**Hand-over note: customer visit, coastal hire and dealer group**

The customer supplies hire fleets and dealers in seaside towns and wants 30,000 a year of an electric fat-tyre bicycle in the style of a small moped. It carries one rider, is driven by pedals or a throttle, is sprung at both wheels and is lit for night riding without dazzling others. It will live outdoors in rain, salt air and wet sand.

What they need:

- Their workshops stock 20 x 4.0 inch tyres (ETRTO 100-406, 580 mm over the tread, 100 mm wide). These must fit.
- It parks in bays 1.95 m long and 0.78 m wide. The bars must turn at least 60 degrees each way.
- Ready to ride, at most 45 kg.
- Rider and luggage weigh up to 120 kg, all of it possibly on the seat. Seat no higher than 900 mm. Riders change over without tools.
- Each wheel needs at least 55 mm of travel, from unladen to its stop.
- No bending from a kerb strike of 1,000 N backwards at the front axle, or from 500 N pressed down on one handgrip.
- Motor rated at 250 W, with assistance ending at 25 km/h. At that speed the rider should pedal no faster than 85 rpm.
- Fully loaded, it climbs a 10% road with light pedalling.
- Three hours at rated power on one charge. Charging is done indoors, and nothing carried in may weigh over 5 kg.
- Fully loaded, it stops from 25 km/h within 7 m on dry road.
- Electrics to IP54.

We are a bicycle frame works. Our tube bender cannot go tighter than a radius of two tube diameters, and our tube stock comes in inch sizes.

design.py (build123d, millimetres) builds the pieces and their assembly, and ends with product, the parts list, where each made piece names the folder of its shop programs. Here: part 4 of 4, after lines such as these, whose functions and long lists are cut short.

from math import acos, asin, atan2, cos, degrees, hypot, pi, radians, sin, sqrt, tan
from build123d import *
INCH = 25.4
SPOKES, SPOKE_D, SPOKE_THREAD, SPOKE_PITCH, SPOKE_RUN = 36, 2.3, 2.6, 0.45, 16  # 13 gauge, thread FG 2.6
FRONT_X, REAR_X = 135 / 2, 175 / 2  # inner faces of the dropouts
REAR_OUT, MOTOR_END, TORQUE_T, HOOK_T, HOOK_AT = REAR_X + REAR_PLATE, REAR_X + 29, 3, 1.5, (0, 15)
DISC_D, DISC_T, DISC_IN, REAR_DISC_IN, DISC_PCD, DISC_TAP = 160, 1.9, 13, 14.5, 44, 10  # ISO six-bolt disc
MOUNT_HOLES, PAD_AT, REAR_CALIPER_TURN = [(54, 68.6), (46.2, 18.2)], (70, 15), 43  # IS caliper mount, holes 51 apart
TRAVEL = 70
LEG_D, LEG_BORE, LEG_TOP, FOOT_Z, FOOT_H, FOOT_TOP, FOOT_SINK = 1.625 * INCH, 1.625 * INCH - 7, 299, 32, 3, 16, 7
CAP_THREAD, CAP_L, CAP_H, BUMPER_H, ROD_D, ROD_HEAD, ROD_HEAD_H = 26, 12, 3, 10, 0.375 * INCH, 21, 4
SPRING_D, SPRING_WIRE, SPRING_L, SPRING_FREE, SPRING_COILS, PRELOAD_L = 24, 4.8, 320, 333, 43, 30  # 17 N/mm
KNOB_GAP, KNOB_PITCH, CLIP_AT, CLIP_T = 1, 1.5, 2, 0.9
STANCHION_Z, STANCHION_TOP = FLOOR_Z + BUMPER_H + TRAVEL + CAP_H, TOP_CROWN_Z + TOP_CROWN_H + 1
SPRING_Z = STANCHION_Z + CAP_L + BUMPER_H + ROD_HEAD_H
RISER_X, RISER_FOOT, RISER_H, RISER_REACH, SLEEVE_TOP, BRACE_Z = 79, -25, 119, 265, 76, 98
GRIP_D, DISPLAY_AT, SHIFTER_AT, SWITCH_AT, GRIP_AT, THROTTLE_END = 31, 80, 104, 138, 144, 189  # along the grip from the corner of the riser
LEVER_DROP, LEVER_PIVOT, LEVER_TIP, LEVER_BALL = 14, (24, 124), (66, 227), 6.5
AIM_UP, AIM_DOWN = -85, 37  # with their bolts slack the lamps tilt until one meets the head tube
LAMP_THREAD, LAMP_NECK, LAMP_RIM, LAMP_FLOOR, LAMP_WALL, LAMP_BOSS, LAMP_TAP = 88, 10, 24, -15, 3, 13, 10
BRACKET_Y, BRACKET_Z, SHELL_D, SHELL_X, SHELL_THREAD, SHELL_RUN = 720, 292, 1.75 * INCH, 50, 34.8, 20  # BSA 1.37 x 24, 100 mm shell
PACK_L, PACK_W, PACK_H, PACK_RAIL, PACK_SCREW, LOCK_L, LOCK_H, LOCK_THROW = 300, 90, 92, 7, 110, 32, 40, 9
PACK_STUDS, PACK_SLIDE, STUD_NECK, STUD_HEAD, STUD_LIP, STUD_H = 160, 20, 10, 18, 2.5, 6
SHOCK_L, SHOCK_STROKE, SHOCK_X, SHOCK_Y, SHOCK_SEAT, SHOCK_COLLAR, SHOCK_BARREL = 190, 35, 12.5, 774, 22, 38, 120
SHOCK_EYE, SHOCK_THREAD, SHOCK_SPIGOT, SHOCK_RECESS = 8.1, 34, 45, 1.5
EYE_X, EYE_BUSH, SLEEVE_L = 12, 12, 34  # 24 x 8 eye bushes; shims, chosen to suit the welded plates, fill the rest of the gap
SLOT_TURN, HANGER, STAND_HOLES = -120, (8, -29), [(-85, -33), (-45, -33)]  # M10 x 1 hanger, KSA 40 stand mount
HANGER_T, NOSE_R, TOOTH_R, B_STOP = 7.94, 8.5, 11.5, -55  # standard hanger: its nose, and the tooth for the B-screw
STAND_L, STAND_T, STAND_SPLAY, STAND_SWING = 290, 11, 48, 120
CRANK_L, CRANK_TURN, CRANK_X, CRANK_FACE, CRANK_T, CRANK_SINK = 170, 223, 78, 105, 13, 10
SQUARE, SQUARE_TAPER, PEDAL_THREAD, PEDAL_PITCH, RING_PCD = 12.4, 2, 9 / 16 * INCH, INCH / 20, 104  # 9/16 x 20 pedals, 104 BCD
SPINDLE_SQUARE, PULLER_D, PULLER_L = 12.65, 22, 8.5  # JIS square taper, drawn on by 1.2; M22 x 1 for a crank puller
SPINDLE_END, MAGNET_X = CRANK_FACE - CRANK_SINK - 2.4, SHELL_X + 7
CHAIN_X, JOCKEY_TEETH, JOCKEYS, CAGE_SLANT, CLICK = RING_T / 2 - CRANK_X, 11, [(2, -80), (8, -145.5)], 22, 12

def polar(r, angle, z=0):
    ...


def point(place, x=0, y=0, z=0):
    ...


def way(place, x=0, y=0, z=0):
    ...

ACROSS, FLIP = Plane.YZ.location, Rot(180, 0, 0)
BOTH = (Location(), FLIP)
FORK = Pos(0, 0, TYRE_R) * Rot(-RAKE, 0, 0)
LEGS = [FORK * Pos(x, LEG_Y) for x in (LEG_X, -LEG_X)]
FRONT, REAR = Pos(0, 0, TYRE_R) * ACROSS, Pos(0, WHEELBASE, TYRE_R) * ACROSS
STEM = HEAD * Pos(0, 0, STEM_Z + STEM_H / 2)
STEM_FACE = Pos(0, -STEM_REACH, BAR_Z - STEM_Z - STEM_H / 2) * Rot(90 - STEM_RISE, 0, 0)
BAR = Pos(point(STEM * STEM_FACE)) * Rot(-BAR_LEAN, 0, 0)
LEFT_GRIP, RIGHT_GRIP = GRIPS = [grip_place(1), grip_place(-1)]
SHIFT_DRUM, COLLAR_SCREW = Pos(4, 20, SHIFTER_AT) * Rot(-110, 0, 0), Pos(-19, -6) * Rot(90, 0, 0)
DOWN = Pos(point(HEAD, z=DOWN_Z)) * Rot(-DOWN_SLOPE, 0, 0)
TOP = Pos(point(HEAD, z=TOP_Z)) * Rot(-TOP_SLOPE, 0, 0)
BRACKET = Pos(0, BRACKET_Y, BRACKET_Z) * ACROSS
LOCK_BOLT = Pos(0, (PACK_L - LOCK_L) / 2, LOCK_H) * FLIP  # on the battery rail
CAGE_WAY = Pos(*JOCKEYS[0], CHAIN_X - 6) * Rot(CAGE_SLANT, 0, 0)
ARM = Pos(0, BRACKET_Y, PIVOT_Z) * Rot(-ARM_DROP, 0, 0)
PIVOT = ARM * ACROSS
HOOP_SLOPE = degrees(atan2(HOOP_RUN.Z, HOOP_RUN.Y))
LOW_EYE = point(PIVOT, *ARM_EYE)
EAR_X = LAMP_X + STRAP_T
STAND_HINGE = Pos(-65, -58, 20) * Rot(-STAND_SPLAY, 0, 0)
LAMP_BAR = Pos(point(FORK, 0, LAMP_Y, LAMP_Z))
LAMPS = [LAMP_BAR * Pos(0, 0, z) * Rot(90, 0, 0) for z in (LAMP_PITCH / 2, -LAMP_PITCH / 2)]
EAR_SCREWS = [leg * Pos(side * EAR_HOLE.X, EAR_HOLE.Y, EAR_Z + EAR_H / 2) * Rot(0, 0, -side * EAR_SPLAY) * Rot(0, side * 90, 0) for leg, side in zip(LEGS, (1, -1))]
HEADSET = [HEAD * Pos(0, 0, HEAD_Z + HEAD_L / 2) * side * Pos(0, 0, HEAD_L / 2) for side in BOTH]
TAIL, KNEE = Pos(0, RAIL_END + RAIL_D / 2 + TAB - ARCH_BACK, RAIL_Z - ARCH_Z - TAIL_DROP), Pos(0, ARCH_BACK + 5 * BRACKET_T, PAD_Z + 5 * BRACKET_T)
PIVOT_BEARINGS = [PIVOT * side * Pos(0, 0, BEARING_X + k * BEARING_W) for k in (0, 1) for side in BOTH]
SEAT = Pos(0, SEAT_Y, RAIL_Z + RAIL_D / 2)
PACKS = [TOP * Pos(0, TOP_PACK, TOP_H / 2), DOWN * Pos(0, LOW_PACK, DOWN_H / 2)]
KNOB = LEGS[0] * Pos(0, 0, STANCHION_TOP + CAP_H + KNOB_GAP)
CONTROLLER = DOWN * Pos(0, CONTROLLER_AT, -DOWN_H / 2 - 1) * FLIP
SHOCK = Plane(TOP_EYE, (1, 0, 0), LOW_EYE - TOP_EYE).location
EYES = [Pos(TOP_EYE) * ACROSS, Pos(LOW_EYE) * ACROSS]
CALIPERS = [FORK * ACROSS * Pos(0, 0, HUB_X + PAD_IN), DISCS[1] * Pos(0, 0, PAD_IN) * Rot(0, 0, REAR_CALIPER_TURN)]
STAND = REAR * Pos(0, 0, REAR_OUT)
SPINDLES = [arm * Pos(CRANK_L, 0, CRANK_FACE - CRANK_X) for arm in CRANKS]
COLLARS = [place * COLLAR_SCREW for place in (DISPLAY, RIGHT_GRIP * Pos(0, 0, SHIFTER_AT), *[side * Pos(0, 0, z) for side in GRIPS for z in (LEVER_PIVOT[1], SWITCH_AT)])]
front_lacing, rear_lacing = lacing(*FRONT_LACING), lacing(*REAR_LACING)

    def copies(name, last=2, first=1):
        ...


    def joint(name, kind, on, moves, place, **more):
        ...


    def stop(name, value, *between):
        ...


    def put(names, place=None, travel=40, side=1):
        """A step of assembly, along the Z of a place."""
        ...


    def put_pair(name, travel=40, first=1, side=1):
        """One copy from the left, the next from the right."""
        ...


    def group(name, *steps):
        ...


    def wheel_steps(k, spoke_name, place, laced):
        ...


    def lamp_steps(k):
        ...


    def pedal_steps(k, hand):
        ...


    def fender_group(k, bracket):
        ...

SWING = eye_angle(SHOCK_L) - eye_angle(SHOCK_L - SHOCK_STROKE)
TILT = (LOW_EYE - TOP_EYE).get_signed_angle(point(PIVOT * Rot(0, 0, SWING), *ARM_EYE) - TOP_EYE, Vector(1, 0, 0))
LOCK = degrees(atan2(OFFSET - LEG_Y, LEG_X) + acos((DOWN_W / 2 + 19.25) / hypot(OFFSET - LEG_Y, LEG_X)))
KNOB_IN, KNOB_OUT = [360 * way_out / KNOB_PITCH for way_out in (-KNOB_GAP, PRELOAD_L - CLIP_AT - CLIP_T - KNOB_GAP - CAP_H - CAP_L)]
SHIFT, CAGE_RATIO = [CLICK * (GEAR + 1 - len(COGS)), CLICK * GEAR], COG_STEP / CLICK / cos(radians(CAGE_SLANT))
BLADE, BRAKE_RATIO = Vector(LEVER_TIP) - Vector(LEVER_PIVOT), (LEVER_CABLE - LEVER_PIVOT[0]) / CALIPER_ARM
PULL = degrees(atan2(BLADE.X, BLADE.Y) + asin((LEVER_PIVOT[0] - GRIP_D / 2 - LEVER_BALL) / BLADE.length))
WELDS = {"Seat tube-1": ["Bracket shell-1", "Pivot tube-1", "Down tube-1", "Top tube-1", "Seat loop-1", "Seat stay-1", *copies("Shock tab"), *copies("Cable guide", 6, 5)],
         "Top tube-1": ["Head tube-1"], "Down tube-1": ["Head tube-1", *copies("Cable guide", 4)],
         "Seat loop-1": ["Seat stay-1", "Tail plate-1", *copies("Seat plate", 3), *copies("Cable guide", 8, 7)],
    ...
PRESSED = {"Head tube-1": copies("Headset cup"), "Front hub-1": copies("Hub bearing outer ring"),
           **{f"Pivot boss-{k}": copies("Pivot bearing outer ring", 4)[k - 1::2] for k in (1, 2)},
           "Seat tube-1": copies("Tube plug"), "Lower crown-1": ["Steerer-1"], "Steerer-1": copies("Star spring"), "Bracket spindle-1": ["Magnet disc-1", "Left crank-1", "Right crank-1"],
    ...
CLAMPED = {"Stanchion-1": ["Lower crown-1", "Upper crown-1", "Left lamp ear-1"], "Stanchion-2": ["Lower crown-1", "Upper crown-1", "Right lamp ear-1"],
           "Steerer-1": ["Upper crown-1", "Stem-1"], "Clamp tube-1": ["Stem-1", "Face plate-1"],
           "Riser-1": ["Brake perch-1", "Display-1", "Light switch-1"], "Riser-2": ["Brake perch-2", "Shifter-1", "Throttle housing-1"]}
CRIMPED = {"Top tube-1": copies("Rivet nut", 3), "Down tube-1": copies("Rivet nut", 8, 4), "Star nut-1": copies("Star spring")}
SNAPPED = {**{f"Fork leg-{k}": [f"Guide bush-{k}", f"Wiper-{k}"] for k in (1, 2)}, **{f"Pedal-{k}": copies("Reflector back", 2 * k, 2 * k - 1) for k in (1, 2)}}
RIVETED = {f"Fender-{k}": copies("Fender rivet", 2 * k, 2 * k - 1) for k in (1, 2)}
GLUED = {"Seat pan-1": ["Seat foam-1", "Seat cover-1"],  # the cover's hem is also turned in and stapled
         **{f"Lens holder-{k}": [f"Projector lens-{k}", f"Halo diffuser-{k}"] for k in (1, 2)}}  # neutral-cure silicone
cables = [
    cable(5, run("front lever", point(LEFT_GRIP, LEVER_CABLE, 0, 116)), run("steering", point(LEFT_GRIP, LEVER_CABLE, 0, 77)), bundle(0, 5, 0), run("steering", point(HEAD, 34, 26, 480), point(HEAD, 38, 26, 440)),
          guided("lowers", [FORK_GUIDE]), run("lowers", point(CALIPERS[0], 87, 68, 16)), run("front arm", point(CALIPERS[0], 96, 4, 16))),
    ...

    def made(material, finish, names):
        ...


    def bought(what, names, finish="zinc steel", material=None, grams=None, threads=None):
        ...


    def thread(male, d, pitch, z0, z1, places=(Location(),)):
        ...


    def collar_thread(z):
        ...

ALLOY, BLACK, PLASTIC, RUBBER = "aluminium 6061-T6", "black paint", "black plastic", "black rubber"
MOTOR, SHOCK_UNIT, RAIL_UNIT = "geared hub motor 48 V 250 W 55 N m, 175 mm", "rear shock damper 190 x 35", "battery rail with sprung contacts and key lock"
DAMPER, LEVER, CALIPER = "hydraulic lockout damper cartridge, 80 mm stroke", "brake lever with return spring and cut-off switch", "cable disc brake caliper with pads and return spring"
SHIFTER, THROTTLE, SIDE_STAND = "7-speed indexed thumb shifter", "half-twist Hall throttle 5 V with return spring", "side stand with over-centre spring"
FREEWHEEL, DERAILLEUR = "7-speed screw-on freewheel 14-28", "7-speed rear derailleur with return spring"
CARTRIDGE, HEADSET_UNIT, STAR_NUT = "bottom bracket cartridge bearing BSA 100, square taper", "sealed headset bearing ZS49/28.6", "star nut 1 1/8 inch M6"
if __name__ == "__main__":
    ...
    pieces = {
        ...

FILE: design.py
        **made("alloy steel 42CrMo4", "blackened steel", "Stanchion, Left pedal spindle, Right pedal spindle"),  # black chrome on the stanchions, black zinc flake on the spindles
        **made("alloy steel 42CrMo4", "zinc steel", "Steerer, Front axle"),
        **made("structural steel S355", BLACK, "Riser, Riser sleeve, Clamp tube, Bar brace, Chainring, Guard plate, Derailleur guard, Left lamp ear, Right lamp ear, Lamp strap"),
        **made("stainless spring steel 301", BLACK, "Fender bracket, Tail fender bracket"),
        **made("cold-heading steel C10C", "zinc steel", "Plunger"),
        **made("spring steel", "blackened steel", "Fork spring"),
        **made("spring steel", BLACK, "Shock spring"),
        **made("stainless steel 304", "stainless steel", "Front spoke, Rear spoke"),
        **made("stainless steel 420", "stainless steel", "Brake disc"),
        **made("acetal (POM)", PLASTIC, "Guide bush, Spring spacer"),
        **made("PP", PLASTIC, "Fender, Chain guard"),
        **made("ABS", PLASTIC, "Seat pan"),
        **made("PC", PLASTIC, "Lens holder, Reflector back"),
        **made("PC", "#c9ccd0 plastic", "Halo diffuser"),
        **made("PC", "clear", "Lamp cover"),
        **made("PC", "#c8780a plastic", "Pedal reflector"),  # clear amber
        **made("rubber CR", RUBBER, "Wiper, Fork bumper"),
        **made("rubber EPDM", RUBBER, "Steering buffer, Left grip, Right grip, Lamp gasket"),
        **made("foam", "#e8dcb0 plastic", "Seat foam"),
        **made("fabric", "#b9805f plastic", "Seat cover"),  # vinyl on a knitted backing
        **made("FR4", "black plastic", "Lamp board"),
        **bought("knobbed tyre 20 x 4.0, ETRTO 100-406", "Tyre", RUBBER, "rubber NR", 1400),
        **bought("butyl inner tube 20 x 4.0 with rim tape", "Inner tube", RUBBER, "rubber", 420),
        **bought("spoke nipple 13G", "Nipple", "nickel", "brass", 1.4, thread(False, SPOKE_THREAD, SPOKE_PITCH, -13, 0.5)),
        **bought(MOTOR, "Motor axle", "blackened steel", "steel", 420, thread(True, 12, 1.25, REAR_X, MOTOR_END, BOTH)),
        **bought(MOTOR, "Motor shell", BLACK, "aluminium", 3600, thread(True, 1.375 * INCH, INCH / 24, -57, -47) + thread(False, 5, 0.8, REAR_X - REAR_DISC_IN, REAR_X - REAR_DISC_IN - DISC_TAP, PolarLocations(DISC_PCD / 2, 6))),
        **bought(FREEWHEEL, "Freewheel", "nickel", "steel", 360), **bought(FREEWHEEL, "Freewheel core", "blackened steel", "steel", 120, thread(False, 1.375 * INCH, INCH / 24, -60, -47)),
        **bought(DERAILLEUR, "Derailleur", BLACK, "steel", 210, thread(True, 10, 1, -REAR_X - HANGER_T, -REAR_X, Locations(HANGER))), **bought(DERAILLEUR, "Derailleur cage", BLACK, "steel", 110),
        **bought("roller chain 1/2 x 3/32, 114 links", "Chain", "nickel", "steel", 330),
        **bought(CARTRIDGE, "Bracket cartridge", "zinc steel", "steel", 180, thread(True, SHELL_THREAD, INCH / 24, -SHELL_X, 14 - SHELL_X)),  # a left-hand thread
        **bought(CARTRIDGE, "Bracket spindle", "blackened steel", "steel", 300, thread(False, 8, 1, SPINDLE_END, SPINDLE_END - 18, BOTH)),
        **bought("bottom bracket left cup BSA", "Bracket cup", "zinc steel", "steel", 40, thread(True, SHELL_THREAD, INCH / 24, 0, -15)),
        **bought("flanged crank bolt M8 x 1, thread lock", "Crank bolt", "blackened steel", "steel", 16, thread(True, 8, 1, 0, -15)),
        **bought("wrapped PTFE bush 12 x 14 x 12", "Pedal bush", "zinc steel", "bronze", 4), **bought("flanged sintered bush 8 x 11 x 12", "Pedal end bush", "brass", "bronze", 4),
        **bought("lip seal 12 x 16 x 3", "Pedal seal", RUBBER, "rubber NBR", 1), **bought("push-in dust cap 16", "Pedal cap", PLASTIC, "TPE", 1),
        **bought("large washer ISO 7093 M5", "Pedal washer", "zinc steel", "steel", 1.5),
        **bought("shim DIN 988 6 x 12 x 0.5", "Front caliper shim", "steel", "steel", 0.3), **bought("shims DIN 988 6 x 12, 1 and 0.3", "Rear caliper shim", "steel", "steel", 0.9),
        **bought(HEADSET_UNIT, "Headset cup, Headset race", BLACK, "steel", 35),
        **bought(STAR_NUT, "Star nut", "zinc steel", "steel", 5, thread(False, 6, 1, 0, 12)), **bought(STAR_NUT, "Star spring", "zinc steel", "spring steel", 2),
        **bought(DAMPER, "Damper body", BLACK, "aluminium", 180, thread(True, CAP_THREAD, 1, 0, -CAP_L)),
        **bought(DAMPER, "Damper rod", "chrome", "steel", 120, thread(True, 6, 1, 0, -15)),
        **bought(DAMPER, "Lockout lever", "#b3201c paint", "aluminium", 12),
        **bought("sleeve nut M6 with hexagon socket, thread lock", "Damper nut", "blackened steel", "steel", 6, thread(False, 6, 1, 0, 13)),
        **bought(SHOCK_UNIT, "Shock body", BLACK, "steel", 220, thread(True, SHOCK_THREAD, 1.5, 24, 70)), **bought(SHOCK_UNIT, "Shock rod", BLACK, "steel", 100),
        **bought(SHOCK_UNIT, "Shock eye bush", "steel", "steel", 11), **bought("shim DIN 988 8 x 14 x 0.5, or thinner or thicker to suit", "Shock shim", "steel", "steel", 0.4),
        **bought("slotted spring retainer for a coil shock", "Shock retainer", BLACK, "aluminium", 35),
        **bought("preload collar M34 x 1.5 for a coil shock", "Shock collar", BLACK, "aluminium", 45, thread(False, SHOCK_THREAD, 1.5, -6, 3)),
        **bought("shock mounting sleeve nut 8 x 34, M6, 10.9", "Shock nut", "blackened steel", "steel", 12, thread(False, 6, 1, -SLEEVE_L, 13 - SLEEVE_L)),
        **bought("flanged button head screw M6 x 12, 10.9, thread lock", "Shock bolt", "blackened steel", "steel", 4, thread(True, 6, 1, 0, -12)),
        **bought(CALIPER, "Caliper", BLACK, "aluminium", 170, thread(False, 6, 1, 0, -10, Locations(*MOUNT_HOLES))),
        **bought(CALIPER, "Caliper arm", BLACK, "steel", 25),
        **bought(LEVER, "Brake perch", BLACK, "aluminium", 70, collar_thread(LEVER_PIVOT[1])), **bought(LEVER, "Brake lever", BLACK, "aluminium", 50),
        **bought(SHIFTER, "Shifter", PLASTIC, "PA6-GF30", 70, collar_thread(SHIFTER_AT)), **bought(SHIFTER, "Shift lever", PLASTIC, "PA6-GF30", 15),
        **bought(THROTTLE, "Throttle housing", PLASTIC, "PA6", 40, collar_thread(SWITCH_AT)), **bought(THROTTLE, "Throttle grip", PLASTIC, "PA6", 25),
        **bought(SIDE_STAND, "Stand mount", BLACK, "aluminium", 110), **bought(SIDE_STAND, "Stand leg", BLACK, "aluminium", 140),
        **bought("LCD display 48 V with power and assist keys, IP65", "Display", PLASTIC, "ASA", 80, collar_thread(0)),
        **bought("handlebar light switch, IP65", "Light switch", PLASTIC, "ASA", 25, collar_thread(SWITCH_AT)),
        **bought("Hall pedal sensor 5 V", "Pedal sensor", BLACK, "steel", 8), **bought("push-on 12-magnet disc with spring fingers", "Magnet disc", PLASTIC, "PA6", 14),
        **bought("lithium battery pack 48 V 13 Ah with BMS, thermistor, 30 A fuse and charge socket", "Battery pack", PLASTIC, "ASA", 3800),
        **bought(RAIL_UNIT, "Battery rail", BLACK, "aluminium", 320), **bought(RAIL_UNIT, "Lock bolt", "zinc steel", "steel", 8),
        **bought("potted motor controller 48 V 15 A with dual-battery diodes and 12 V 1 A lamp output", "Controller", BLACK, "aluminium", 450),
        **bought("LED tail lamp 12 V 1 W with red reflector and two M5 steel studs, IP65", "Tail lamp", "#b3201c plastic", "PC", 60, thread(True, 5, 0.8, 0, -13, GridLocations(80, 0, 2, 1))),
        **bought("aspheric glass projector lens 36 with flange, focal length 28", "Projector lens", "clear", "glass", 26),
        **bought("sealed two-pole in-line plug and socket", "Lamp plug", PLASTIC, "PA6", 2),
        **bought("round tube plug", "Riser plug", PLASTIC, "TPE", 4),
        **bought("rectangular tube plug", "Tube plug", PLASTIC, "TPE", 14),
        **bought("oval grommet 38 x 16", "Frame grommet", RUBBER, "rubber EPDM", 3),
        **bought("grommet 7 x 3.5", "Lamp grommet", RUBBER, "rubber EPDM", 1),
        **bought("knurled rivet nut M5", "Rivet nut", "zinc steel", "steel", 2, thread(False, 5, 0.8, 1, -11)),
        **bought("BEARING 6201", "Pivot bearing outer ring, Pivot bearing inner ring", "steel"),
        **bought("BEARING 6000", "Hub bearing outer ring, Hub bearing inner ring", "steel"),
        **bought("shoulder screw ISO 7379 12 x 120, M10", "Pivot bolt", "zinc steel", "steel", 130, thread(True, 10, 1.5, -120, -136)),
        **bought("ISO4017 M6x20", "Strap bolt"), **bought("ISO4017 M6x12", "Lamp bolt with thread lock"),
        **bought("ISO10642 M4x10", "Hanger screw with thread lock"), **bought("ISO4762 M4x12", "Collar screw"), **bought("ISO4762 M5x25", "Face plate screw", BLACK),
        **bought("ISO4762 M6x16", "Front caliper screw with thread lock, Plunger screw with thread lock, Seat screw with nylon patch"), **bought("ISO4762 M6x30", "Headset screw with thread lock"),
        **bought("ISO4762 M6x20", "Pinch screw, Rear caliper screw with thread lock, Stand screw with thread lock"),
        **bought("ISO7380 M8x12", "Chainring screw with thread lock"), **bought("ISO7380 M5x35", "Arch screw"), **bought("ISO7380 M5x16", "Tail screw"),
        **bought("ISO7380 M5x12", "Rail screw with thread lock, Controller screw with thread lock"), **bought("ISO7380 M5x10", "Disc screw with thread lock, Pedal screw with thread lock"),
        **bought("ISO7380 M4x20", "Ear screw"), **bought("ISO7380 M3x10", "Board screw with nylon patch"), **bought("TAPPING 3.5x9.5", "Chain guard screw"),
        **bought("ISO7040 M10", "Pivot nut"), **bought("ISO7040 M6", "Strap nut"),
        **bought("ISO7040 M5", "Fender nut, Tail nut"), **bought("ISO10511 M4", "Ear nut"),
        **bought("ISO4032 M10x1", "Front axle nut"), **bought("ISO4032 M12x1.25", "Rear axle nut"),
        **bought("ISO7089 M10", "Axle washer"), **bought("ISO7089 M6", "Lamp washer, Caliper washer"),
        **bought("tabbed torque washer M12", "Torque washer", "zinc steel", "steel", 11), **bought("hooked wheel retaining washer M10", "Hooked washer", "zinc steel", "steel", 4),
        **bought("RIVET 4x4.4", "Fender rivet"), **bought("INSERT M6x10", "Seat insert", "brass"), **bought("DIN6799 7", "Knob clip"),
    }
    STANCHION_L = STANCHION_TOP - STANCHION_Z
    for name, threads in {
        "Stanchion": thread(False, CAP_THREAD, 1, 0, CAP_L + 3) + thread(False, CAP_THREAD, 1, STANCHION_L, STANCHION_L - CAP_L - 3),
        "Rod guide": thread(True, CAP_THREAD, 1, -2, -CAP_L), "Spring cap": thread(True, CAP_THREAD, 1, -2, -CAP_L) + thread(False, 10, 1.5, CAP_H, -CAP_L),
        "Preload knob": thread(True, 10, 1.5, -3, -PRELOAD_L),
        "Lamp housing": thread(True, LAMP_THREAD, 1, LAMP_NECK + 2, LAMP_RIM), "Lamp bezel": thread(False, LAMP_THREAD, 1, LAMP_NECK + 1, LAMP_RIM - 2),
        **{f"{hand} crank": thread(False, PEDAL_THREAD, PEDAL_PITCH, CRANK_FACE - CRANK_X, CRANK_FACE - CRANK_X - CRANK_T, [Pos(CRANK_L, 0)])
           + thread(False, PULLER_D, 1, CRANK_FACE - CRANK_X, CRANK_FACE - CRANK_X - PULLER_L) for hand in ("Left", "Right")},
        **{f"{hand} pedal spindle": thread(True, PEDAL_THREAD, PEDAL_PITCH, -2, -12) for hand in ("Left", "Right")},  # left-handed on the left spindle and crank
    }.items():
        pieces[name]["threads"] = threads
    pieces["Front spoke"]["flexible"] = pieces["Rear spoke"]["flexible"] = pieces["Star spring"]["flexible"] = True

    product = {
        "name": "Electric fat-tyre bicycle",
        "yearly": 30000,
        "pieces": pieces,
        "bodies": {
            "frame": [],
            "steering": ["Steerer-1", "Lower crown-1", "Upper crown-1", "Headset spacer-1", "Stem-1", "Star nut-1", "Headset cap-1", "Headset screw with thread lock-1", "Face plate-1",
                         "Fork spring-1", "Spring cap-1", "Damper body-1", "Clamp tube-1", "Bar brace-1",
                         "Left grip-1", "Right grip-1", "Shifter-1", "Throttle housing-1", "Display-1", "Light switch-1", "Left lamp ear-1", "Right lamp ear-1",
                         "Lamp plug-1",  # it hangs on its leads, and they draw it along when the lamps are aimed
                         *copies("Pinch screw", 7), *copies("Collar screw", 6), *copies("Face plate screw", 4),
                         *[c for name in ("Stanchion", "Rod guide", "Steering buffer", "Headset race", "Riser", "Riser sleeve", "Riser plug", "Brake perch", "Star spring",
                                          "Ear screw", "Ear nut", "Strap bolt", "Strap nut") for c in copies(name)]],
            "lamps": [*[c for name in ("Lamp washer", "Lamp bolt with thread lock", "Board screw with nylon patch") for c in copies(name, 4)],
                      *[c for name in ("Lamp strap", "Lamp housing", "Lamp grommet", "Lamp board", "Lens holder", "Projector lens", "Halo diffuser", "Lamp gasket",
                                       "Lamp cover", "Lamp bezel") for c in copies(name)]],  # each lamp can also be tilted on its own side bolts
            "preload": ["Preload knob-1", "Knob clip-1", "Spring spacer-1"],  # the spring keeps the spacer on the screw's tip; it need not turn with it

            "lowers": ["Fork arch-1", "Left front dropout-1", "Right front dropout-1", "Plunger-1", "Plunger screw with thread lock-1", "Damper rod-1", "Damper nut-1", "Front axle-1",
                       "Caliper-1", "Fender-1", "Fender bracket-1", "Arch screw-1", "Fender nut-1", "Fork bumper-3", "Fork cable guide-1",
                       *[c for name in ("Fork leg", "Leg end", "Guide bush", "Wiper", "Fork bumper", "Hub bearing inner ring", "Axle spacer", "Axle washer",
                                        "Hooked washer", "Front axle nut", "Front caliper shim", "Caliper washer", "Front caliper screw with thread lock", "Fender rivet") for c in copies(name)]],
            "front wheel": ["Front hub-1", "Rim-1", "Tyre-1", "Inner tube-1", "Brake disc-1", *copies("Hub bearing outer ring"), *copies("Disc screw with thread lock", 6),
                            *copies("Front spoke", SPOKES), *copies("Nipple", SPOKES)],
            "swingarm": ["Bridge-1", "Swingarm hoop-1", "Left rear dropout-1", "Right rear dropout-1", "Derailleur hanger-1", "Shock eye bush-2", *copies("Shock shim", 4, 3), "Shock bolt-2",
                         "Shock nut-2", "Motor axle-1", "Guard plate-1", "Derailleur guard-1", "Caliper-2", "Stand mount-1", *copies("Caliper washer", 4, 3),
                         "Derailleur-1", "Chain-1",  # drawn rigid in sixth gear; the chain runs, and the sprung cage takes up its slack
                         *copies("Pivot bearing outer ring", 4), *copies("Cable guide", 12, 9),
                         *[c for name in ("Pivot boss", "Chain stay", "Swingarm web", "Torque washer", "Rear axle nut", "Hanger screw with thread lock", "Rear caliper shim",
                                          "Rear caliper screw with thread lock", "Stand screw with thread lock") for c in copies(name)]],
            "rear wheel": ["Motor shell-1", "Freewheel core-1", "Rim-2", "Tyre-2", "Inner tube-2", "Brake disc-2", *copies("Disc screw with thread lock", 12, 7),
                           *copies("Rear spoke", SPOKES), *copies("Nipple", 2 * SPOKES, SPOKES + 1)],
            "cogs": ["Freewheel-1"], "cage": ["Derailleur cage-1"],
            "shock rod": ["Shock rod-1", "Shock retainer-1"], "shock body": ["Shock body-1", "Shock collar-1"],
            "cranks": ["Bracket spindle-1", "Magnet disc-1", "Left crank-1", "Right crank-1", "Chainring-1", "Chain guard-1", "Left pedal spindle-1", "Right pedal spindle-1",
                       *copies("Crank bolt"), *copies("Chain guard screw", 4), *copies("Chainring screw with thread lock", 4), *copies("Pedal washer"), *copies("Pedal screw with thread lock")],
            **{name: [f"Pedal-{k}", *PRESSED[f"Pedal-{k}"], *SNAPPED[f"Pedal-{k}"], *copies("Pedal reflector", 2 * k, 2 * k - 1)] for k, name in ((1, "left pedal"), (2, "right pedal"))},
            "front lever": ["Brake lever-1"], "rear lever": ["Brake lever-2"], "front arm": ["Caliper arm-1"], "rear arm": ["Caliper arm-2"],
            "shift lever": ["Shift lever-1"], "throttle": ["Throttle grip-1"], "lockout": ["Lockout lever-1"], "stand": ["Stand leg-1"],
            "top pack": ["Battery pack-1"], "low pack": ["Battery pack-2"], "top lock": ["Lock bolt-1"], "low lock": ["Lock bolt-2"],
        },
        "joins": [[one, other, how] for how, table in (("weld", WELDS), ("press", PRESSED), ("clamp", CLAMPED), ("glue", GLUED), ("crimp", CRIMPED), ("snap", SNAPPED), ("stake", RIVETED))
                  for other, ones in table.items() for one in ones],
        "joints": [
            joint("steer", "hinge", "frame", "steering", HEADSET[0], range=[-LOCK, LOCK], holds_by="hand"),
            joint("fork", "slide", "steering", "lowers", LEGS[0] * Pos(0, 0, LEG_TOP), range=[0, TRAVEL]),
            joint("preload", "screw", "steering", "preload", KNOB, pitch=KNOB_PITCH, range=[KNOB_IN, KNOB_OUT], holds_by=["Spring cap-1", "Preload knob-1"]),
            joint("aim", "hinge", "steering", "lamps", LAMP_BAR * ACROSS * Pos(0, 0, EAR_X), range=[AIM_UP, AIM_DOWN], holds_by=["Left lamp ear-1", "Lamp strap-1"]),
            joint("front wheel", "hinge", "lowers", "front wheel", FRONT),
            joint("swing", "hinge", "frame", "swingarm", PIVOT, range=[0, SWING], holds_by="load"),
            joint("shock tilt", "hinge", "frame", "shock rod", EYES[0], range=sorted((TILT, 0))),
            joint("shock", "slide", "shock rod", "shock body", SHOCK * FLIP, range=[0, SHOCK_STROKE]),
            joint("rear wheel", "hinge", "swingarm", "rear wheel", REAR),
            joint("freewheel", "hinge", "rear wheel", "cogs", REAR * Pos(0, 0, CHAIN_X)),  # pawls inside let the cogs turn backward only
            joint("cage", "slide", "swingarm", "cage", REAR * CAGE_WAY, range=[end * CAGE_RATIO for end in SHIFT]),
            joint("crank", "hinge", "frame", "cranks", BRACKET),
            *[joint(name, "hinge", "cranks", name, place) for name, place in zip(("left pedal", "right pedal"), SPINDLES)],
            *[joint(f"{end} brake", "hinge", "steering", f"{end} lever", place * Pos(LEVER_PIVOT[0], 0, LEVER_PIVOT[1]) * Rot(90, 0, 0), range=[0, PULL], holds_by="hand")
              for end, place in zip(("front", "rear"), GRIPS)],  # springs inside lever and caliper return them, and the pads bite before the lever meets the grip
            *[joint(f"{end} caliper", "hinge", on, f"{end} arm", place * Pos(*PAD_AT, 16), range=[0, PULL * BRAKE_RATIO]) for end, on, place in zip(("front", "rear"), ("lowers", "swingarm"), CALIPERS)],
            joint("shift", "hinge", "steering", "shift lever", RIGHT_GRIP * SHIFT_DRUM, range=SHIFT, holds_by=["Shifter-1", "Shift lever-1"]),
            joint("throttle", "hinge", "steering", "throttle", RIGHT_GRIP * Pos(0, 0, GRIP_AT), range=[0, 60], holds_by="hand"),  # a spring inside returns it
            joint("lockout", "hinge", "steering", "lockout", LEGS[1] * Pos(0, 0, STANCHION_TOP), range=[0, 90], holds_by=["Damper body-1", "Lockout lever-1"]),  # at 90 the damper holds the fork
            joint("stand", "hinge", "swingarm", "stand", STAND * STAND_HINGE * FLIP, range=[0, STAND_SWING], holds_by=["Stand mount-1", "Stand leg-1"]),
            *[joint(name, "slide", "frame", name, PACKS[k - 1] * LOCK_BOLT, range=[0, LOCK_THROW], holds_by=[f"Battery rail-{k}", f"Lock bolt-{k}"]) for k, name in ((1, "top lock"), (2, "low lock"))],
            *[joint(f"{name} pack", "slide", "frame", f"{name} pack", place * Pos(0, 0, PACK_RAIL) * Rot(90, 0, 0), range=[0, PACK_SLIDE], after={f"{name} lock": LOCK_THROW}, lifts_off=True)
              for name, place in zip(("top", "low"), PACKS)],  # slid forward, a pack lifts off its studs
        ],
        "stops": [stop("steer", LOCK, "Steering buffer-1", "Down tube-1"), stop("steer", -LOCK, "Steering buffer-2", "Down tube-1"),
                  stop("fork", 0, "Rod guide-1", "Fork bumper-3"), stop("fork", TRAVEL, "Rod guide-1", "Fork bumper-1"),
                  stop("preload", KNOB_IN, "Preload knob-1", "Spring cap-1"), stop("preload", KNOB_OUT, "Knob clip-1", "Spring cap-1"),
                  stop("aim", AIM_UP, "Lamp housing-1", "Head tube-1"), stop("aim", AIM_DOWN, "Lamp housing-2", "Head tube-1"), stop("swing", SWING, "Shock body-1", "Shock rod-1"),
                  stop("front brake", PULL, "Brake lever-1", "Left grip-1"), stop("rear brake", PULL, "Brake lever-2", "Right grip-1")],
        "loops": [{"between": ["shock body", "swingarm"], "at": LOW_EYE, "axis": [1, 0, 0]}],
        "couples": [{"follows": "rear wheel", "drive": "crank", "between": ["Freewheel-1", "Chainring-1"], "belt": "Chain-1"},
                    *[{"follows": f"{end} caliper", "drive": f"{end} brake", "ratio": BRAKE_RATIO, "cable": True} for end in ("front", "rear")],
                    {"follows": "cage", "drive": "shift", "ratio": CAGE_RATIO, "cable": True}],
        "springs": [{"copy": "Fork spring-1", "from": ["lowers", point(LEGS[0], z=SPRING_Z)], "to": ["preload", point(LEGS[0], z=SPRING_Z + SPRING_L)]},
                    {"copy": "Shock spring-1", "from": ["shock rod", point(SHOCK, z=SHOCK_SEAT)], "to": ["shock body", point(SHOCK, z=SHOCK_L - SHOCK_COLLAR)]}],
        "rolls": {"along": [0, -1, 0], "wheels": [["front wheel", "Tyre-1"], ["rear wheel", "Tyre-2"]], "driven_by": "rear wheel"},
        "cables": cables,
        "order": [
            put("Seat tube-1"), put("Bracket shell-1", ACROSS, 90), put("Pivot tube-1", ACROSS, 80), {"put": copies("Shock tab"), "from": [0, 1, 0], "travel": 40},
            {"put": ["Seat stay-1"], "from": [0, 1, 0], "travel": 40}, put("Seat loop-1", SEAT, 60), put(copies("Seat plate", 3), SEAT),
            put("Tail plate-1", TAIL * Rot(-90, 0, 0)), {"put": ["Down tube-1", "Top tube-1"], "from": [0, -1, 0], "travel": 40},
            put(copies("Cable guide") + copies("Cable guide", 6, 5), ACROSS), put(copies("Cable guide", 4, 3) + copies("Cable guide", 8, 7), ACROSS, side=-1),
            put("Head tube-1", FORK * Rot(90, 0, 0)),  # here the frame is welded, heat-treated, machined and coated
            put(copies("Rivet nut", 3), TOP), put(copies("Rivet nut", 6, 4), DOWN),
            put("Tube plug-1", SEAT), put("Tube plug-2", SEAT, side=-1), put(copies("Frame grommet") + copies("Rivet nut", 8, 7), DOWN, side=-1),
            put("Headset cup-1, Headset race-1", HEADSET[0]), put("Headset cup-2, Headset race-2", HEADSET[1]),
            put("Bracket cartridge-1, Bracket spindle-1", ACROSS, 160, -1), put("Pedal sensor-1", ACROSS, 60), put("Bracket cup-1", ACROSS, 70), put("Magnet disc-1", ACROSS, 60),
            group("swingarm", put("Bridge-1"), *put_pair("Chain stay"), *put_pair("Pivot boss"), put(copies("Swingarm web"), ARM),
                  put("Swingarm hoop-1", ARM * Rot(-90, 0, 0), 60), put("Left rear dropout-1, Right rear dropout-1", Rot(HOOP_SLOPE - 90, 0, 0), 60),
                  put(copies("Cable guide", 10, 9), ARM, 15), put(copies("Cable guide", 12, 11), ARM, 15, -1),
                  *[put(f"Pivot bearing outer ring-{k}, Pivot bearing inner ring-{k}", place) for k, place in enumerate(PIVOT_BEARINGS, 1)], *put_pair("Pivot spacer", 20, side=-1),
                  put("Derailleur hanger-1", ACROSS), put(copies("Hanger screw with thread lock"), ACROSS)),
            put("@swingarm", ARM * Rot(-90, 0, 0), 80), put("Pivot bolt-1", ACROSS, 150, -1), put("Pivot spacer-3", ACROSS), put("Pivot nut-1", ACROSS),
            group("shock", put("Shock rod-1, Shock body-1, Shock eye bush-1, Shock eye bush-2"), {"put": ["Shock retainer-1"], "path": [way(SHOCK, z=SHOCK_RECESS + 0.2), way(SHOCK, x=-60)]},
                  put("Shock spring-1", SHOCK, 190), put("Shock collar-1", SHOCK, 60)),
            {"put": ["@shock"], "path": [[0, 80, 14], [0, 340, -14], [180, 0, 0]]},
            {"put": copies("Shock shim", 4), "path": [way(SHOCK, y=-25), [160, 0, 0]]}, put(copies("Shock nut"), ACROSS, 40, -1), put(copies("Shock bolt"), ACROSS, 20),
            group("rear wheel", put("Motor axle-1, Motor shell-1"), *wheel_steps(2, "Rear spoke", REAR, rear_lacing), put("Freewheel core-1, Freewheel-1", ACROSS, 80, -1)),
            {"put": ["@rear wheel"], "path": [way(REAR, *polar(42, SLOT_TURN)), [0, 0, -400]]},
            *put_pair("Torque washer"), put("Derailleur-1, Derailleur cage-1", ACROSS, 80, -1),
            group("guard", put("Guard plate-1"), put("Derailleur guard-1", ACROSS, side=-1)), put("@guard", ACROSS, 60, -1), *put_pair("Rear axle nut"),
            put(copies("Rear caliper shim"), CALIPERS[1] * ACROSS), put("Caliper-2, Caliper arm-2", CALIPERS[1] * ACROSS, 80), put(copies("Caliper washer", 4, 3), ACROSS), put(copies("Rear caliper screw with thread lock"), ACROSS),
            put("Stand mount-1, Stand leg-1", ACROSS), put(copies("Stand screw with thread lock"), ACROSS),
            group("chainset", put("Chainring-1"), put("Chain guard-1", ACROSS, side=-1), put(copies("Chain guard screw", 4), ACROSS),
                  put("Right crank-1", ACROSS, side=-1), put(copies("Chainring screw with thread lock", 4), ACROSS)),
            put("@chainset", ACROSS, 60, -1), put("Left crank-1", ACROSS), *put_pair("Crank bolt"), {"put": ["Chain-1"], "in_place": "threaded"},
            *pedal_steps(1, "Left"), *pedal_steps(2, "Right"),
            group("lowers", put("Fork arch-1"), put(copies("Fork leg"), FORK * Rot(-90, 0, 0)), put(copies("Leg end"), FORK, side=-1),
                  put("Left front dropout-1, Right front dropout-1", FORK, 70, -1), put("Fork cable guide-1", FORK * Rot(-90, 0, 0)),
                  put(copies("Guide bush"), FORK, 220), put(copies("Wiper"), FORK, 100)),
            group("adjuster", put("Spring cap-1"), put("Preload knob-1", FORK), put("Knob clip-1", ACROSS, 20, -1)),
            group("plunger", put("Plunger-1"), put("Fork bumper-3", FORK, 120, -1)),
            group("fork", put("Lower crown-1"), put("Steerer-1", FORK), put(copies("Stanchion"), FORK, 350), *put_pair("Pinch screw"), put(copies("Rod guide"), FORK, side=-1),
                  put("@plunger", FORK, 660), put("Star nut-1, Star spring-1, Star spring-2", FORK),
                  put(copies("Steering buffer"), FORK, 250), put("Left lamp ear-1, Right lamp ear-1", FORK, 220),
                  *[step for k, place in enumerate(EAR_SCREWS, 1) for step in (put(f"Ear screw-{k}", place), put(f"Ear nut-{k}", place, 12, -1))]),
            put("@fork", FORK, 320, -1), put("Upper crown-1", FORK, 120), put("Headset spacer-1", FORK, 110), put("Stem-1", FORK, 70),
            put("Damper body-1, Damper rod-1, Lockout lever-1", FORK, 680), put(copies("Fork bumper"), FORK, side=-1), put("@lowers", FORK, 360, -1),
            put("Plunger screw with thread lock-1, Damper nut-1", FORK, 70, -1), put("Fork spring-1", FORK, 540), put("Spring spacer-1", FORK, 260), put("@adjuster", FORK),
            put("Headset cap-1", FORK), put("Headset screw with thread lock-1", FORK), *put_pair("Pinch screw", first=3), put(copies("Pinch screw", 7, 5), ACROSS),
            fender_group(1, "Fender bracket-1"), put("@fender 1", FORK, 380, -1), put("Arch screw-1", FORK * Rot(90, 0, 0), 50), put("Fender nut-1", FORK * Rot(-90, 0, 0), 20),
            fender_group(2, "Tail fender bracket-1"), put("@fender 2", ACROSS, 150), put("Tail screw-1", TAIL * Rot(90, 0, 0), 20), put("Fender nut-2", TAIL * Rot(-90, 0, 0), 20),
            put("Tail lamp-1", TAIL * Rot(-90, 0, 0)), put(copies("Tail nut"), TAIL * Rot(90, 0, 0), 20),
            group("front wheel", put("Front hub-1"), put("Hub bearing outer ring-2, Hub bearing inner ring-2", ACROSS, side=-1), put("Front axle-1", ACROSS, 160),
                  put("Hub bearing outer ring-1, Hub bearing inner ring-1", ACROSS, 50), *put_pair("Axle spacer"), *wheel_steps(1, "Front spoke", FRONT, front_lacing)),
            put("@front wheel", FORK, 320, -1), *put_pair("Hooked washer"), *put_pair("Axle washer"), *put_pair("Front axle nut"),
            put(copies("Front caliper shim"), CALIPERS[0] * ACROSS), put("Caliper-1, Caliper arm-1", CALIPERS[0] * ACROSS, 80), put(copies("Caliper washer"), ACROSS), put(copies("Front caliper screw with thread lock"), ACROSS),
            group("right riser", put("Riser-2"), put("Riser sleeve-2", BAR, 120, -1)),
            group("handlebar", put("Riser-1"), put("Riser sleeve-1", BAR, 120, -1), put("Clamp tube-1, Bar brace-1", ACROSS, side=-1), put("@right riser", ACROSS, side=-1),
                  put(copies("Riser plug"), BAR, side=-1),
                  *[put(names, LEFT_GRIP, 240) for names in ("Display-1", "Brake perch-1, Brake lever-1", "Light switch-1", "Left grip-1")],
                  *[put(names, RIGHT_GRIP, 240) for names in ("Shifter-1, Shift lever-1", "Brake perch-2, Brake lever-2", "Throttle housing-1, Throttle grip-1", "Right grip-1")],
                  *[put(f"Collar screw-{k}", place, 25) for k, place in enumerate(COLLARS, 1)]),
            put("@handlebar", STEM * STEM_FACE), put("Face plate-1", STEM * STEM_FACE), put(copies("Face plate screw", 4), STEM * STEM_FACE),
            put(copies("Lamp strap"), LAMPS[0]), *put_pair("Strap bolt", 30), *put_pair("Strap nut", 25, side=-1), *lamp_steps(1), *lamp_steps(2),
            put("Controller-1", CONTROLLER), put(copies("Controller screw with thread lock"), CONTROLLER, 50), put("Lamp plug-1", LAMPS[0]),
            *[step for k, place in enumerate(PACKS, 1) for step in ({"put": [f"Battery rail-{k}", f"Lock bolt-{k}"], "path": [way(place, z=5), [80, 0, 0]]},
                                                                    put(copies("Rail screw with thread lock", 3 * k, 3 * k - 2), place),
                                                                    {"put": [f"Battery pack-{k}"], "path": [way(place, y=-PACK_SLIDE), way(place, z=STUD_H + 1), [110, 0, 0]],
                                                                     "aside": {f"Lock bolt-{k}": way(place, z=-LOCK_THROW)}})],
            group("seat", put("Seat pan-1"), put(copies("Seat insert", 6), SEAT, side=-1), put("Seat foam-1", SEAT), put("Seat cover-1", SEAT, 90)),
            put("@seat", SEAT), *[{"put": copies("Seat screw with nylon patch", 6)[k::2], "path": [[0, 0, -40], [x, 0, 0]]} for k, x in enumerate((-100, 100))],
        ],
        "show": [{"light": True, "seconds": 0.5}, {"move": {"steer": 30}, "seconds": 0.7}, {"move": {"steer": 0, "throttle": 50}, "seconds": 0.7},
                 {"move": {"crank": 120}, "seconds": 2.5, "steady": True},
                 {"move": {"throttle": 0, "front brake": 15, "rear brake": 15, "fork": 45, "swing": 5}, "seconds": 0.9},
                 {"move": {"front brake": 0, "rear brake": 0, "fork": 0, "swing": 0}, "seconds": 0.8}],
        "stands": False,  # with the stand folded, its rider holds it up
        "seat": "Seat cover-1",
        "carries": [{"on": ["Seat pan-1"], "newtons": 1200}],
        "spec": {"volts": 48, "watts": 250, "ip": 54, "run_hours": 4, "size": [690, 1755, None], "grams": 40000, "use": "bicycle, outdoor",
                 "loads": [{"in": "Inner tube-1", "bar": 2}, {"on": "Riser-1", "newtons": 500, "way": [0, 0, -1], "at": point(LEFT_GRIP, z=RISER_REACH - 50)}]},
    }
